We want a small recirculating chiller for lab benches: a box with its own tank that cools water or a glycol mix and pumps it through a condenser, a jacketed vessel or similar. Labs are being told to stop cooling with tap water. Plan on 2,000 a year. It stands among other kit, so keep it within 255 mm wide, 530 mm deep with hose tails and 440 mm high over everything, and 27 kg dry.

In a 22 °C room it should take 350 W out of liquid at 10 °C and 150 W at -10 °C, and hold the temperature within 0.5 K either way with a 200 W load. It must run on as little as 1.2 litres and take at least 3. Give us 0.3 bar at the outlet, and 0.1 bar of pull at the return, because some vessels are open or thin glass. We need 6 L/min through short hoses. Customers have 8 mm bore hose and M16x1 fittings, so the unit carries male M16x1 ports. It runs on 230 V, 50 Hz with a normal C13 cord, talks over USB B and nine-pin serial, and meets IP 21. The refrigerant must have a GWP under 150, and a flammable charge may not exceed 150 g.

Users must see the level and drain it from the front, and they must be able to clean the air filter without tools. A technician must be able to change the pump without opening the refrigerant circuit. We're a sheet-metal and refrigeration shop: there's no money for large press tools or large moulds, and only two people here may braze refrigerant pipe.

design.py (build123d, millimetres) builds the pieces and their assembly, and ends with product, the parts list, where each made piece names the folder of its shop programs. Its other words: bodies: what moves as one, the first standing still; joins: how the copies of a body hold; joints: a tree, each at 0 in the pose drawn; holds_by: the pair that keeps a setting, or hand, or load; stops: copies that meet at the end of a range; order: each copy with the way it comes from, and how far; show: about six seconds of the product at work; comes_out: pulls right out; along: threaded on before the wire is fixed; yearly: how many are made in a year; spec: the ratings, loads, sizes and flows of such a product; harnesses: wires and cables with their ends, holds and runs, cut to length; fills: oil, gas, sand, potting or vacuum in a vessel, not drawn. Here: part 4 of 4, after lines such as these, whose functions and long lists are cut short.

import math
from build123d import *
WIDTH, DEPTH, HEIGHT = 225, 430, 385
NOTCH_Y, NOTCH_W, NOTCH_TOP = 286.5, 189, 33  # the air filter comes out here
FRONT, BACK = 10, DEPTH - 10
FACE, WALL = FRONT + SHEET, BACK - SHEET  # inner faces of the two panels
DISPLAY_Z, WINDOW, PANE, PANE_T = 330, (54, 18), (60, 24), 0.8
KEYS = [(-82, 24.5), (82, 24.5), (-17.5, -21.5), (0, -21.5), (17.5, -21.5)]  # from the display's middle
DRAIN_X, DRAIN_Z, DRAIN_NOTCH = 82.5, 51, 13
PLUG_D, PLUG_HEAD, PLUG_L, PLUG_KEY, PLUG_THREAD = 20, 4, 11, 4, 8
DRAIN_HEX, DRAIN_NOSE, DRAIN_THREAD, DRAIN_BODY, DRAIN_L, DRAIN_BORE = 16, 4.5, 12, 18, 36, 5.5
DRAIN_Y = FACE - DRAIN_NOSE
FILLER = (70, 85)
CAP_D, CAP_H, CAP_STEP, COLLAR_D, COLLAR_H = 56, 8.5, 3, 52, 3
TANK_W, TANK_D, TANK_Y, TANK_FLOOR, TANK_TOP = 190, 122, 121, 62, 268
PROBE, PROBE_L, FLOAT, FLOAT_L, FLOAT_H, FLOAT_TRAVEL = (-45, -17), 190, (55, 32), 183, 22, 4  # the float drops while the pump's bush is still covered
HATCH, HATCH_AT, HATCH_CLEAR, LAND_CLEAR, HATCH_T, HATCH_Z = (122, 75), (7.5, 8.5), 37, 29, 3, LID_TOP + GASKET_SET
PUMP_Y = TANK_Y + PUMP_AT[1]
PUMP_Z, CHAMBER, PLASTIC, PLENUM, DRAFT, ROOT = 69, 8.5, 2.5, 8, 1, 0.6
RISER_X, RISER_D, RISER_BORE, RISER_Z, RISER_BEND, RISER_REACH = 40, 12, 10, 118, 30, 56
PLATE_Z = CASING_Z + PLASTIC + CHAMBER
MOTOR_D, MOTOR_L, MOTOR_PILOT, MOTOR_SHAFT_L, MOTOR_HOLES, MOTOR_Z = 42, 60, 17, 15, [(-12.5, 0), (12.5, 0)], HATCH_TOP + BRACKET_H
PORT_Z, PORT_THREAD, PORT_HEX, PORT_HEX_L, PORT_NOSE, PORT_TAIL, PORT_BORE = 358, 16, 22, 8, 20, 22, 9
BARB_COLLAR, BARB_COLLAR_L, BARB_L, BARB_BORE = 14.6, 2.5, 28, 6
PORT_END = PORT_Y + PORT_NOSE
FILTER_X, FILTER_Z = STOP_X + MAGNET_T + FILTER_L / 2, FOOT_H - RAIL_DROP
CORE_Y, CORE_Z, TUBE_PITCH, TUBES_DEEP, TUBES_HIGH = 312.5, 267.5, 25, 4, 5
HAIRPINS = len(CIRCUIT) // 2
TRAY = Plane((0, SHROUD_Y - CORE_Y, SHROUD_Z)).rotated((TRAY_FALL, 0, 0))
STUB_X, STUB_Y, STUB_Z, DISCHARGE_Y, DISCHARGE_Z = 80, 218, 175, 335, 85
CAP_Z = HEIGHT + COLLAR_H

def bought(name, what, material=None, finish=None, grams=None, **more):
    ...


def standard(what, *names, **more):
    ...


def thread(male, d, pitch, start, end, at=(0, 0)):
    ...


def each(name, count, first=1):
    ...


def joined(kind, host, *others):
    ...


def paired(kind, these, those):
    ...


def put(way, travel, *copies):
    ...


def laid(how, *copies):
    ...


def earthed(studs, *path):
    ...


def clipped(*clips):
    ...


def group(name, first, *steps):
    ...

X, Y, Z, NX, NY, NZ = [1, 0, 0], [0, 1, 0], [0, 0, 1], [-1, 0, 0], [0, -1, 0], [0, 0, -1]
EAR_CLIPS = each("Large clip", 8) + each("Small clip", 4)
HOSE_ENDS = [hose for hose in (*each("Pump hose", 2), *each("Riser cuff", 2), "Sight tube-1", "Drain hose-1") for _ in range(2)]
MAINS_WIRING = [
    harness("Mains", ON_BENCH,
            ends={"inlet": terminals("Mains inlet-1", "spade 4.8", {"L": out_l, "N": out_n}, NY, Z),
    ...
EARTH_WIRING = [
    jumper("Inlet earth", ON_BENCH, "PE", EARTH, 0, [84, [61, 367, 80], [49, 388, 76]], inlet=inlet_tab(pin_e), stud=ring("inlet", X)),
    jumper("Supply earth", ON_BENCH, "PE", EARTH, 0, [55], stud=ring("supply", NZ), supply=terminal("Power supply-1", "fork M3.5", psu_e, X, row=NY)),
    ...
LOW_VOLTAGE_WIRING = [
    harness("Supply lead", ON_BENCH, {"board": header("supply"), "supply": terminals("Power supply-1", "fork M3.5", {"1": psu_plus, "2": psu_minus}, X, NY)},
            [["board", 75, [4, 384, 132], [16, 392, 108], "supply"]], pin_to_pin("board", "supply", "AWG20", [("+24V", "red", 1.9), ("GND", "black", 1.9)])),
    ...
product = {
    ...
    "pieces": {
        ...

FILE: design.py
        **bought("Tank stud", "weld stud M6 x 40, ISO 13918 PT, stainless A2", "stainless steel 304", "stainless", 7.5, threads=[thread(True, 6, 1, 2, 40)]),
        **bought("Mount washer", "large or penny washer M6, 20 x 1.5, zinc steel", "zinc steel", "zinc steel", 3.3),
        **bought("Impeller washer", "large or penny washer M4, 12 x 1, stainless", "stainless steel 304", "stainless", 0.8),
        **bought("Panel nut", "serrated flange nut M4, class 8, zinc plated", "steel, class 8", "zinc steel", 1.5, threads=[thread(False, 4, 0.7, 0, 4.6)]),
        **bought("Sensor nut", "thin panel nut M8x1, hexagon 13, 4 thick, stainless", "stainless steel 304", "stainless", 3, threads=[thread(False, 8, 1, 0, 4)]),
        **bought("Drain nut", "thin panel nut M12x1, hexagon 17, 4 thick, brass", "brass", "nickel", 4.5, threads=[thread(False, DRAIN_THREAD, 1, 0, 4)]),
        **standard("ORING 37.5x2.5", "Collar O-ring", material="rubber EPDM"),
        **standard("ORING 31x2", "Cap O-ring", material="rubber EPDM"),
        **standard("ORING 9x1.5", "Port O-ring", "Drain O-ring", material="rubber EPDM"),
        **standard("ISO7380 M4x8", "Cover screw", "Lid screw", "Relay screw", "Guard screw", "Block screw", "Box screw", material="stainless steel 304", finish="stainless"),
        **standard("ISO7380 M4x12", "Deck screw", material="stainless steel 304", finish="stainless"),
        **standard("ISO7380 M3x8", "Bracket screw", "Motor screw", material="stainless steel 304", finish="stainless"),
        **standard("CLINCH M4", "Deck nut", material="stainless steel 420", finish="stainless"),
        **standard("ISO7380 M4x16", "Fan screw", material="stainless steel 304", finish="stainless"),
        **standard("ISO4762 M4x40", "Pump screw", material="stainless steel 304", finish="stainless"),
        **standard("ISO10511 M4", "Impeller nut", material="stainless steel 304", finish="stainless"),
        **standard("ISO4026 M4x5", "Set screw", material="stainless steel 304", finish="stainless"),
        **standard("ISO4035 M16x1", "Port nut", material="stainless steel 304", finish="stainless"),
        **standard("ISO7380 M3x6", "Board screw"),
        **standard("ISO7380 M3x4", "Supply screw"),
        **standard("ISO10642 M3x10", "Inlet screw"),
        **standard("ISO4762 M5x12", "Foot screw"),
        **standard("ISO10511 M3", "Inlet nut"),
        **standard("ISO10511 M4", "Fan nut", "Earth nut", "Clip nut"),
        **standard("ISO7040 M6", "Tank nut", "Mount nut"),
        **standard("ISO7089 M4", "Earth washer", "Clip washer"),
        **standard("ISO7089 M5", "Foot washer"),
        **standard("MAGNET 4x2", "Filter magnet"),
        **standard("CLINCH M4", "Clinch nut M4"),
        **standard("CLINCH M5", "Clinch nut M5"),
        **standard("STANDOFF M3x8", "Standoff"),
        **standard("STUD M6x35", "Mount stud"),
        **standard("STUD M4x12", "Earth stud", "Clip stud", "Post stud"),
    },
    "bodies": {
        "frame": ["Base-1"],
        "pump": ["Motor shaft-1", "Coupling-1", *each("Set screw", 2), "Pump shaft-1", "Suction impeller-1", "Pressure impeller-1",
                 "Impeller washer-1", "Impeller nut-1"],
        "fan": ["Fan rotor-1"],
        "cap": ["Filler cap-1", "Cap O-ring-1"],
        "plug": ["Drain plug-1"],
        "filter": ["Filter frame-1", "Filter mesh-1", "Filter magnet-1"],
        "float": ["Float-1"],
        **{f"key {k}": [f"Key button-{k}"] for k in range(1, 6)},
    },
    "joins": [
        *joined("press", "Base-1", *each("Clinch nut M5", 4), *each("Mount stud", 4), *each("Clinch nut M4", 2), *each("Clinch nut M4", 2, 5),
                *each("Earth stud", 2, 6), *each("Post stud", 3)),
        *joined("press", "Front panel-1", "Clinch nut M4-3", "Clinch nut M4-7", *each("Standoff", 4)),
        *joined("press", "Rear panel-1", "Clinch nut M4-4", *each("Clinch nut M4", 10, 8), *each("Standoff", 4, 5), *each("Earth stud", 5)),
        *joined("press", "Condenser frame-1", *each("Clip stud", 3), *each("Post stud", 2, 4)),
        *joined("press", "Shroud top-1", "Post stud-6"),
        *joined("press", "Tank lid-1", *each("Deck nut", 5)),
        *joined("press", "Pump head-1", "Pump bush-1"),
        *joined("snap", "Condenser frame-1", "Lead grommet-1", *each("Tie saddle", 8)),
        *joined("snap", "Shroud top-1", *each("Tie saddle", 5, 9)),
        *joined("weld", "Base-1", *each("Filter rail", 2), "Filter stop-1"),  # spot welds
        *joined("weld", "Filter frame-1", "Filter mesh-1"),
        *joined("weld", "Front panel-1", *each("Panel stud", 2), "Front stud-1", "Earth weld stud-1"),
        *joined("weld", "Cover-1", "Earth weld stud-2"),
        *joined("weld", "Tank floor-1", "Tank shell-1", "Tank rim-1", "Sump-1", "Overflow-1", *each("Sight elbow", 2), *each("Tank stud", 4)),  # TIG, and stud welds
        *joined("weld", "Tank shell-1", "Tank rim-1"),
        *joined("weld", "Sump-1", "Spigot-1"),
        *joined("weld", "Tank lid-1", "Evaporator-1", "Filler tube-1", *each("Lid stud", 2)),
        *joined("weld", "Pump deck-1", *each("Riser", 2), *each("Lid stud", 3, 3)),
        *joined("glue", "Tank floor-1", "Front foam-1", "Floor foam-1"),
        *joined("glue", "Tank shell-1", "Rear foam-1", *each("Side foam", 2)),
        *paired("glue", ["Lid foam-1", "Deck foam-1", "Filler sleeve-1"], ["Tank lid-1", "Pump deck-1", "Filler tube-1"]),
        *joined("glue", "Front panel-1", "Keypad-1", "Level lamp-1"),
        *joined("glue", "Keypad-1", "Display pane-1"),
        *joined("glue", "Filter frame-1", "Filter magnet-1"),
        # Thread locker on what turns or shakes
        *paired("glue", each("Sensor nut", 2), ["Temperature probe-1", "Float switch-1"]),
        *paired("glue", each("Pump screw", 4) + each("Deck screw", 4), each("Pillar", 4) * 2),
        *joined("glue", "Motor bracket-1", *each("Bracket screw", 4)),
        *paired("glue", each("Port nut", 2), each("Port", 2)),
        *paired("glue", each("Foot screw", 4), each("Clinch nut M5", 4)),
        *joined("glue", "Coupling-1", *each("Set screw", 2)),
        *joined("glue", "Pump motor-1", *each("Motor screw", 2)),
        # Parts on the boards
        *joined("solder", "Display board-1", "Display body-1", *each("Key switch", 5)),
        *joined("solder", "Control board-1", "Serial socket-1", "USB socket-1"),
        # The tubes are expanded into fins and frame from inside, and are drawn as expanded
        *joined("crimp", "Fin pack-1", *each("Hairpin", HAIRPINS)),
        *joined("crimp", "Condenser frame-1", *each("Hairpin", HAIRPINS)),
        # Every joint of the refrigerant circuit is torch brazed, with silver alloy where copper meets steel
        *paired("solder", each("Return bend", HAIRPINS - 1) * 2, each("Hairpin", HAIRPINS - 1) + each("Hairpin", HAIRPINS - 1, 2)),
        *joined("solder", "Compressor-1", "Discharge line-1", "Suction line-1", "Charging tube-1"),
        *joined("solder", "Hot gas cross-1", "Discharge line-1", "Condenser lead-1", "Valve feed-1", "Pressure switch-1"),
        *joined("solder", "Hairpin-1", "Condenser lead-1"),
        *joined("solder", "Bypass valve-1", "Valve feed-1", "Bypass line-1"),
        *joined("solder", "Reducer-1", "Bypass line-1"),
        *joined("solder", "Liquid line-1", f"Hairpin-{HAIRPINS}", "Filter drier-1"),
        *joined("solder", "Capillary-1", "Filter drier-1", "Reducer-1", "Suction line-1"),
        *joined("solder", "Evaporator-1", "Reducer-1", "Suction line-1"),
        *joined("press", "Compressor-1", *each("Mount grommet", 4)),
        # The collar's rings lie in grooves and hold it in the tube by friction
        *[[ring, seat, "press"] for ring in each("Collar O-ring", 2) for seat in ("Filler collar-1", "Filler tube-1")],
        *paired("clamp", EAR_CLIPS, HOSE_ENDS),
        *paired("clamp", HOSE_ENDS, ["Riser-1", "Port-1", "Riser-2", "Port-2", "Pump head-1", "Riser-1", "Pump head-1", "Riser-2",
                                     *each("Sight elbow", 2), "Drain fitting-1", "Spigot-1"]),
        *joined("clamp", "Filter drier-1", "Drier clip-1"),
        *paired("press", each("Hose sleeve", 2), each("Pump hose", 2)),  # the foam is stretched over the hose
        *paired("glue", ["Suction sleeve-1", "Inlet sleeve-1", *each("Riser sleeve", 2)], ["Suction line-1", "Evaporator-1", *each("Riser", 2)]),
    ],
    "joints": [
        {"name": "pump", "type": "hinge", "on": "frame", "moves": "pump", "at": [0, PUMP_Y, MOTOR_Z], "axis": Z},
        {"name": "fan", "type": "hinge", "on": "frame", "moves": "fan", "at": [0, WALL, CORE_Z], "axis": NY},
        {"name": "cap", "type": "slide", "on": "frame", "moves": "cap", "at": [*FILLER, CAP_Z], "axis": Z, "range": [0, 40], "comes_out": True,
         "holds_by": ["Cap O-ring-1", "Filler collar-1"]},
        {"name": "drain", "type": "screw", "on": "frame", "moves": "plug", "at": [DRAIN_X, DRAIN_Y, DRAIN_Z], "axis": NY, "pitch": 1,
         "range": [0, 360 * (PLUG_L + 4)], "comes_out": True},
        {"name": "filter", "type": "slide", "on": "frame", "moves": "filter", "at": [0, NOTCH_Y, FILTER_Z], "axis": X, "range": [0, WIDTH], "comes_out": True,
         "holds_by": ["Filter magnet-1", "Filter stop-1"]},
        {"name": "float", "type": "slide", "on": "frame", "moves": "float", "at": [FLOAT[0], TANK_Y + FLOAT[1], HATCH_Z - FLOAT_L], "axis": Z,
         "range": [0, FLOAT_TRAVEL], "holds_by": "load"},
        *[{"name": f"key {k}", "type": "slide", "on": "frame", "moves": f"key {k}", "at": [x, FRONT, DISPLAY_Z + z], "axis": Y, "range": [0, 0.25]}
          for k, (x, z) in enumerate(KEYS, 1)],
    ],
    "stops": [
        {"joint": "cap", "at": 0, "between": ["Filler cap-1", "Filler collar-1"]},
        {"joint": "drain", "at": 0, "between": ["Drain plug-1", "Drain fitting-1"]},
        {"joint": "filter", "at": 0, "between": ["Filter magnet-1", "Filter stop-1"]},
        *[{"joint": "float", "at": at, "between": ["Float-1", "Float switch-1"]} for at in (0, FLOAT_TRAVEL)],
    ],
    "harnesses": MAINS_WIRING + EARTH_WIRING + LOW_VOLTAGE_WIRING,
    "order": [
        group("tank", "Tank floor-1", put(Y, 130, "Tank shell-1"), put(Z, 20, "Tank rim-1"), put(NZ, 30, "Sump-1"), put(NY, 30, "Spigot-1", *each("Sight elbow", 2)),
              put(NZ, 30, *each("Tank stud", 4)), put(NZ, 230, "Overflow-1"), put(NY, 100, "Drain hose-1"), *clipped("Small clip-4"),
              put(NZ, 50, "Floor foam-1"), put(X, 220, "Front foam-1"),
              put(NX, 30, "Side foam-1"), put(X, 30, "Side foam-2"), put(Z, 20, "Lid gasket-1"), put(Z, 20, *each("Lid stop", 8))),
        group("lid", "Tank lid-1", put(NZ, 10, *each("Deck nut", 5)), put(Z, 20, *each("Lid stud", 2)), put(NZ, 45, "Evaporator-1"), put(Z, 20, "Filler tube-1")),
        group("drive", ["Pump motor-1", "Motor shaft-1"], put(NZ, 40, "Coupling-1"), put(NZ, 40, "Pump shaft-1"), put(X, 30, *each("Set screw", 2)),
              put(NZ, 260, "Motor bracket-1"), put(NZ, 40, *each("Motor screw", 2))),
        group("head", "Pump head-1", put(Z, 20, "Pump bush-1")),
        # The bush centres the head on the shaft before the pump's screws are tightened
        group("pump", "Pump deck-1", put(Z, 20, *each("Lid stud", 3, 3)), put(Z, 180, *each("Riser", 2)), laid("threaded", "Deck foam-1"), put(Z, 20, *each("Tie post", 3, 9)),
              put(Z, 200, "Temperature probe-1"), put(NZ, 200, "Sensor nut-1"), put(NZ, 220, "Float switch-1", "Float-1"), put(Z, 20, "Sensor nut-2"),
              put(Z, 230, "@drive"), put(NZ, 20, *each("Bracket screw", 4)), put(NZ, 220, *each("Pillar", 4)), put(Z, 20, *each("Deck screw", 4)),
              put(NZ, 40, *each("Riser cuff", 2)), put(NZ, 60, "@head"), *clipped(*each("Large clip", 4, 5)),
              *[put(NZ, 60, f"{name}-1") for name in ("Suction plate", "Suction impeller", "Pump casing", "Pressure impeller",
                                                         "Impeller washer", "Impeller nut", "Inlet plate")],
              put(NZ, 50, *each("Pump screw", 4)), *[{"put": [f"Riser sleeve-{k}"], "along": f"Riser-{k}"} for k in (1, 2)]),
        group("hot gas", "Hot gas cross-1", put(Z, 20, "Condenser lead-1"), put(NZ, 20, "Discharge line-1"), put(NY, 20, "Pressure switch-1"),
              put(Y, 20, "Valve feed-1"), put(Z, 20, "Bypass valve-1")),
        group("fan", "Fan guard-1", put(NY, 20, "Fan frame-1", "Fan rotor-1"), put(NX, 20, *each("Fan nut", 2)), put(X, 20, *each("Fan nut", 2, 3)),
              put(Y, 20, *each("Fan screw", 4))),
        group("ports", "Port block-1", put(NY, 40, *each("Port", 2)), put(Y, 30, *each("Port nut", 2))),
        group("condenser", "Condenser frame-1", put(NX, 20, "Clip stud-1"), put(NZ, 20, "Clip stud-2"), put(X, 20, "Clip stud-3"), put(Z, 20, *each("Post stud", 2, 4)),
              put(Z, 140, "Fin pack-1"), put(X, 180, *each("Hairpin", HAIRPINS)), put(NX, 20, *each("Return bend", HAIRPINS - 1))),
        group("shroud", "Shroud top-1", put(list(-TRAY.z_dir), 20, "Post stud-6")),
        group("control", "Control board-1", put(Y, 20, "Serial socket-1", "USB socket-1")),
        group("rear", "Rear panel-1", put(X, 10, "Clinch nut M4-4"), put(NX, 10, "Clinch nut M4-8"),
              put(Y, 20, *each("Clinch nut M4", 2, 9), *each("Standoff", 4, 5), *each("Earth stud", 5)), put(NY, 10, *each("Clinch nut M4", 7, 11)),
              put(Y, 40, "Mains inlet-1"), put(Y, 20, *each("Inlet screw", 2)), put(NY, 40, *each("Inlet nut", 2)),
              put(NY, 20, "Power supply-1", "Solid state relay-1"), put(Y, 10, *each("Supply screw", 4)),
              put(NY, 30, *each("Relay screw", 2)), put(NY, 30, "@control"), put(NY, 20, *each("Board screw", 4, 5)),
              put(Y, 20, *each("Jack screw", 2)), *earthed([1, 2, 3, 4, 5], [0, -40, 0]),  # the panel is wired on the bench, with its terminals in the open
              put(NY, 50, "@condenser"), put(NY, 180, "@shroud"), put(Y, 20, *each("Rivet", 6))),
        group("display", "Display board-1", put(NY, 20, "Display body-1", "LED digits-1"),
              *[put(NY, 20, f"Key switch-{k}", f"Key button-{k}") for k in range(1, 6)]),
        group("front", "Front panel-1", put(Y, 20, *each("Panel stud", 2), "Front stud-1", "Earth weld stud-1"), put(X, 10, "Clinch nut M4-3"), put(NX, 10, "Clinch nut M4-7"),
              put(NY, 20, *each("Standoff", 4)), put(NY, 20, "Keypad-1"), put(Y, 20, "Display pane-1", "Level lamp-1", "Tie post-12"),
              put(Y, 30, "@display"), put(Y, 20, *each("Board screw", 4))),
        group("cover", "Cover-1", put(NZ, 20, "Earth weld stud-2"), put(NZ, 20, "Earth tab-1"), *earthed([9], [0, 0, -20])),
        group("filter", "Filter frame-1", put(Z, 20, "Filter mesh-1"), put(NX, 10, "Filter magnet-1")),
        group("collar", "Filler collar-1", put(NZ, 20, *each("Collar O-ring", 2))),
        group("cap", "Filler cap-1", put(NZ, 20, "Cap O-ring-1")),
        {"put": ["Base-1"]}, put(NZ, 40, *each("Mount stud", 4), *each("Earth stud", 2, 6), *each("Post stud", 3)),
        put(NZ, 20, *each("Filter rail", 2), "Filter stop-1"), put(Z, 10, *each("Clinch nut M5", 4)),
        put(X, 10, *each("Clinch nut M4", 2)), put(NX, 10, *each("Clinch nut M4", 2, 5)),
        put(NZ, 20, *each("Foot", 4)), put(NZ, 40, *each("Foot washer", 4)), put(NZ, 40, *each("Foot screw", 4)),
        *[put(Z, 40, f"Mount grommet-{k}", f"Mount sleeve-{k}") for k in range(1, 5)],
        put(Z, 40, "Compressor-1"), put(Z, 20, *each("Mount washer", 4)), put(Z, 20, *each("Mount nut", 4)),
        put(Z, 40, *each("Tank spacer", 4)), put(Z, 60, "@tank"), put(NZ, 20, *each("Tank nut", 4)),
        put(Z, 230, "@lid"), put(Z, 20, *each("Lid screw", 8)),
        put(Y, 120, "@rear"), put(Y, 20, *each("Rivet", 3, 7)),
        put(NX, 50, "@hot gas"), put(NX, 70, "Liquid line-1"), put(X, 20, "Filter drier-1"),
        put(Z, 20, "Reducer-1", "Suction line-1", "Charging tube-1"), put(Z, 20, "Bypass line-1"),
        laid("wound", "Capillary-1"),  # its turns go round the suction line and its ends into their sockets by hand
        # Foam and plastics follow when the brazing is done
        put(X, 220, "Rear foam-1"), laid("opened", "Lid foam-1"), laid("opened", "Suction sleeve-1", "Drier clip-1"),
        {"put": ["Inlet sleeve-1"], "along": "Evaporator-1"}, put(Z, 110, "Filler sleeve-1"),
        *[{"put": [f"Clip {name}-2"], "path": [[0, 0, 25], [-130, 0, 0]]} for name in ("washer", "nut")], put(NX, 15, "Clip washer-3"), put(NX, 15, "Clip nut-3"),
        {"put": each("Tie post", 3), "path": [[0, 0, 25], [200, 0, 0]]}, {"put": ["Tie post-4"], "path": [[0, 0, -12], [200, 0, 0]]},
        {"put": ["Tie post-5"], "path": [[0, 0, -12], [-60, -30, 0]]}, put(list(TRAY.z_dir), 15, "Tie post-6"), put(Z, 15, *each("Tie post", 2, 7)),
        put(NZ, 12, *each("Tie saddle", 4)), {"put": ["Tie saddle-5"], "path": [[-10, 0, 0], [-30, -8, 0]]}, put(X, 10, "Lead grommet-1", *each("Tie saddle", 8, 6)),
        # The mains harness's tails, kept back from the torch, go to pressure switch and compressor
        *earthed([6], [0, 0, 25], [30, 0, 0]), *[put(X, 30, copy) for copy in ("Cable clip-2", "Clip washer-4", "Box screw-1", "Terminal cover-1", "Box screw-2")],
        put(Z, 20, "Deck gasket-1"), put(Z, 20, *each("Lid stop", 5, 9)), put(Z, 330, "@pump"), put(Z, 20, *each("Deck screw", 5, 5)),
        put(Y, 50, "@fan"), put(Y, 20, *each("Guard screw", 4)), put(Y, 40, "@ports"), put(Y, 20, *each("Block screw", 3)),
        # Sleeves and clips go on a hose before it is bowed onto its tails; the sleeve is pushed back while the clips' ears are pinched
        laid("threaded", *each("Pump hose", 2), "Sight tube-1"), put(Z, 40, "Drain nut-1"), put(NY, 40, "Drain fitting-1"),
        *clipped(*each("Large clip", 4), *each("Small clip", 3)), *[{"put": [f"Hose sleeve-{k}"], "along": f"Pump hose-{k}"} for k in (1, 2)],
        put(NY, 40, "@front"), put(Y, 12, *each("Panel nut", 2)),
        # The front panel's earth wire and the signal loom go in last
        *earthed([7], [0, 0, 75], [130, 0, 0]), *earthed([8], [0, 25, 0], [130, 0, 0]), *[put(X, 15, f"{name}-1") for name in ("Cable clip", "Clip washer", "Clip nut")],
        put(NY, 10, "Drain O-ring-1"), put(NY, 20, "Drain plug-1"),
        put(Y, 10, *each("Port O-ring", 2)), put(Y, 10, *each("Hose barb", 2)), put(Y, 50, *each("Union nut", 2)),
        put(Z, 370, "@cover"), put(NX, 20, *each("Cover screw", 4)), put(X, 20, *each("Cover screw", 4, 5)),
        put(Z, 30, "@collar"), put(Z, 30, "@cap"), put(X, 230, "@filter"),
    ],
    "fills": [{"in": "Tank floor-1", "of": "water", "litres": 3.5}],
    "show": [
        {"move": {"cap": 40}, "seconds": 0.8},
        {"move": {"float": FLOAT_TRAVEL}, "seconds": 0.5},
        {"move": {"cap": 0}, "seconds": 0.8},
        {"light": True, "seconds": 0.5},
        {"move": {"key 1": 0.25}, "seconds": 0.2},
        {"move": {"key 1": 0}, "seconds": 0.2},
        {"move": {"pump": 1800, "fan": 1440}, "seconds": 3, "steady": True},
    ],
    "spec": {
        "size": [WIDTH + 4.4, PORT_END + BARB_L, CAP_Z + CAP_H],  # over screw heads, barbs and cap
        "grams": 24500,
        "volts": 230, "watts": 250, "ip": 21, "range_c": [-10, 40], "rpm": 3200, "bar": 0.35, "meets": ["water", "glycol"],
        "wetted": [f"{name}-1" for name in ("Tank floor", "Tank shell", "Tank lid", "Sump", "Filler tube", "Evaporator", "Temperature probe", "Float switch", "Float",
                                            "Pump shaft", "Pump casing", "Pump head", "Suction plate", "Inlet plate", "Suction impeller", "Pressure impeller",
                                            "Impeller washer", "Impeller nut", "Pump bush", "Pump deck", "Overflow", "Spigot", "Sight tube",
                                            "Drain hose", "Drain fitting", "Drain O-ring", "Drain plug")]
        + [copy for name in ("Riser", "Riser cuff", "Sight elbow", "Pump hose", "Port", "Port O-ring", "Hose barb") for copy in each(name, 2)]
        + each("Large clip", 4, 5) + each("Pillar", 4) + each("Pump screw", 4),
        "loads": [{"in": f"{name}-1", "bar": 30} for name in ("Hairpin", "Discharge line", "Bypass line", "Evaporator")],
        "mates": [[f"Port-{k}", "M16x1", [x, PORT_END, PORT_Z], Y] for k, x in enumerate((RISER_X, -RISER_X), 1)],
        "flows": [
            {"of": "water", "bar": 0.35, "in": [7, PUMP_Y, PUMP_Z + 0.7], "out": [RISER_X, PORT_END + BARB_L - 2, PORT_Z], "bore": 5},
            {"of": "water", "bar": 0.15, "in": [-RISER_X, PORT_END + BARB_L - 2, PORT_Z], "out": [0, PUMP_Y + 21, PLATE_Z - 4], "bore": 5},
            {"of": "propane", "bar": 30, "in": [-STUB_X, DISCHARGE_Y, DISCHARGE_Z], "out": [STUB_X, STUB_Y, STUB_Z], "bore": 0.7},  # in brazed metal only
        ],
    },
}
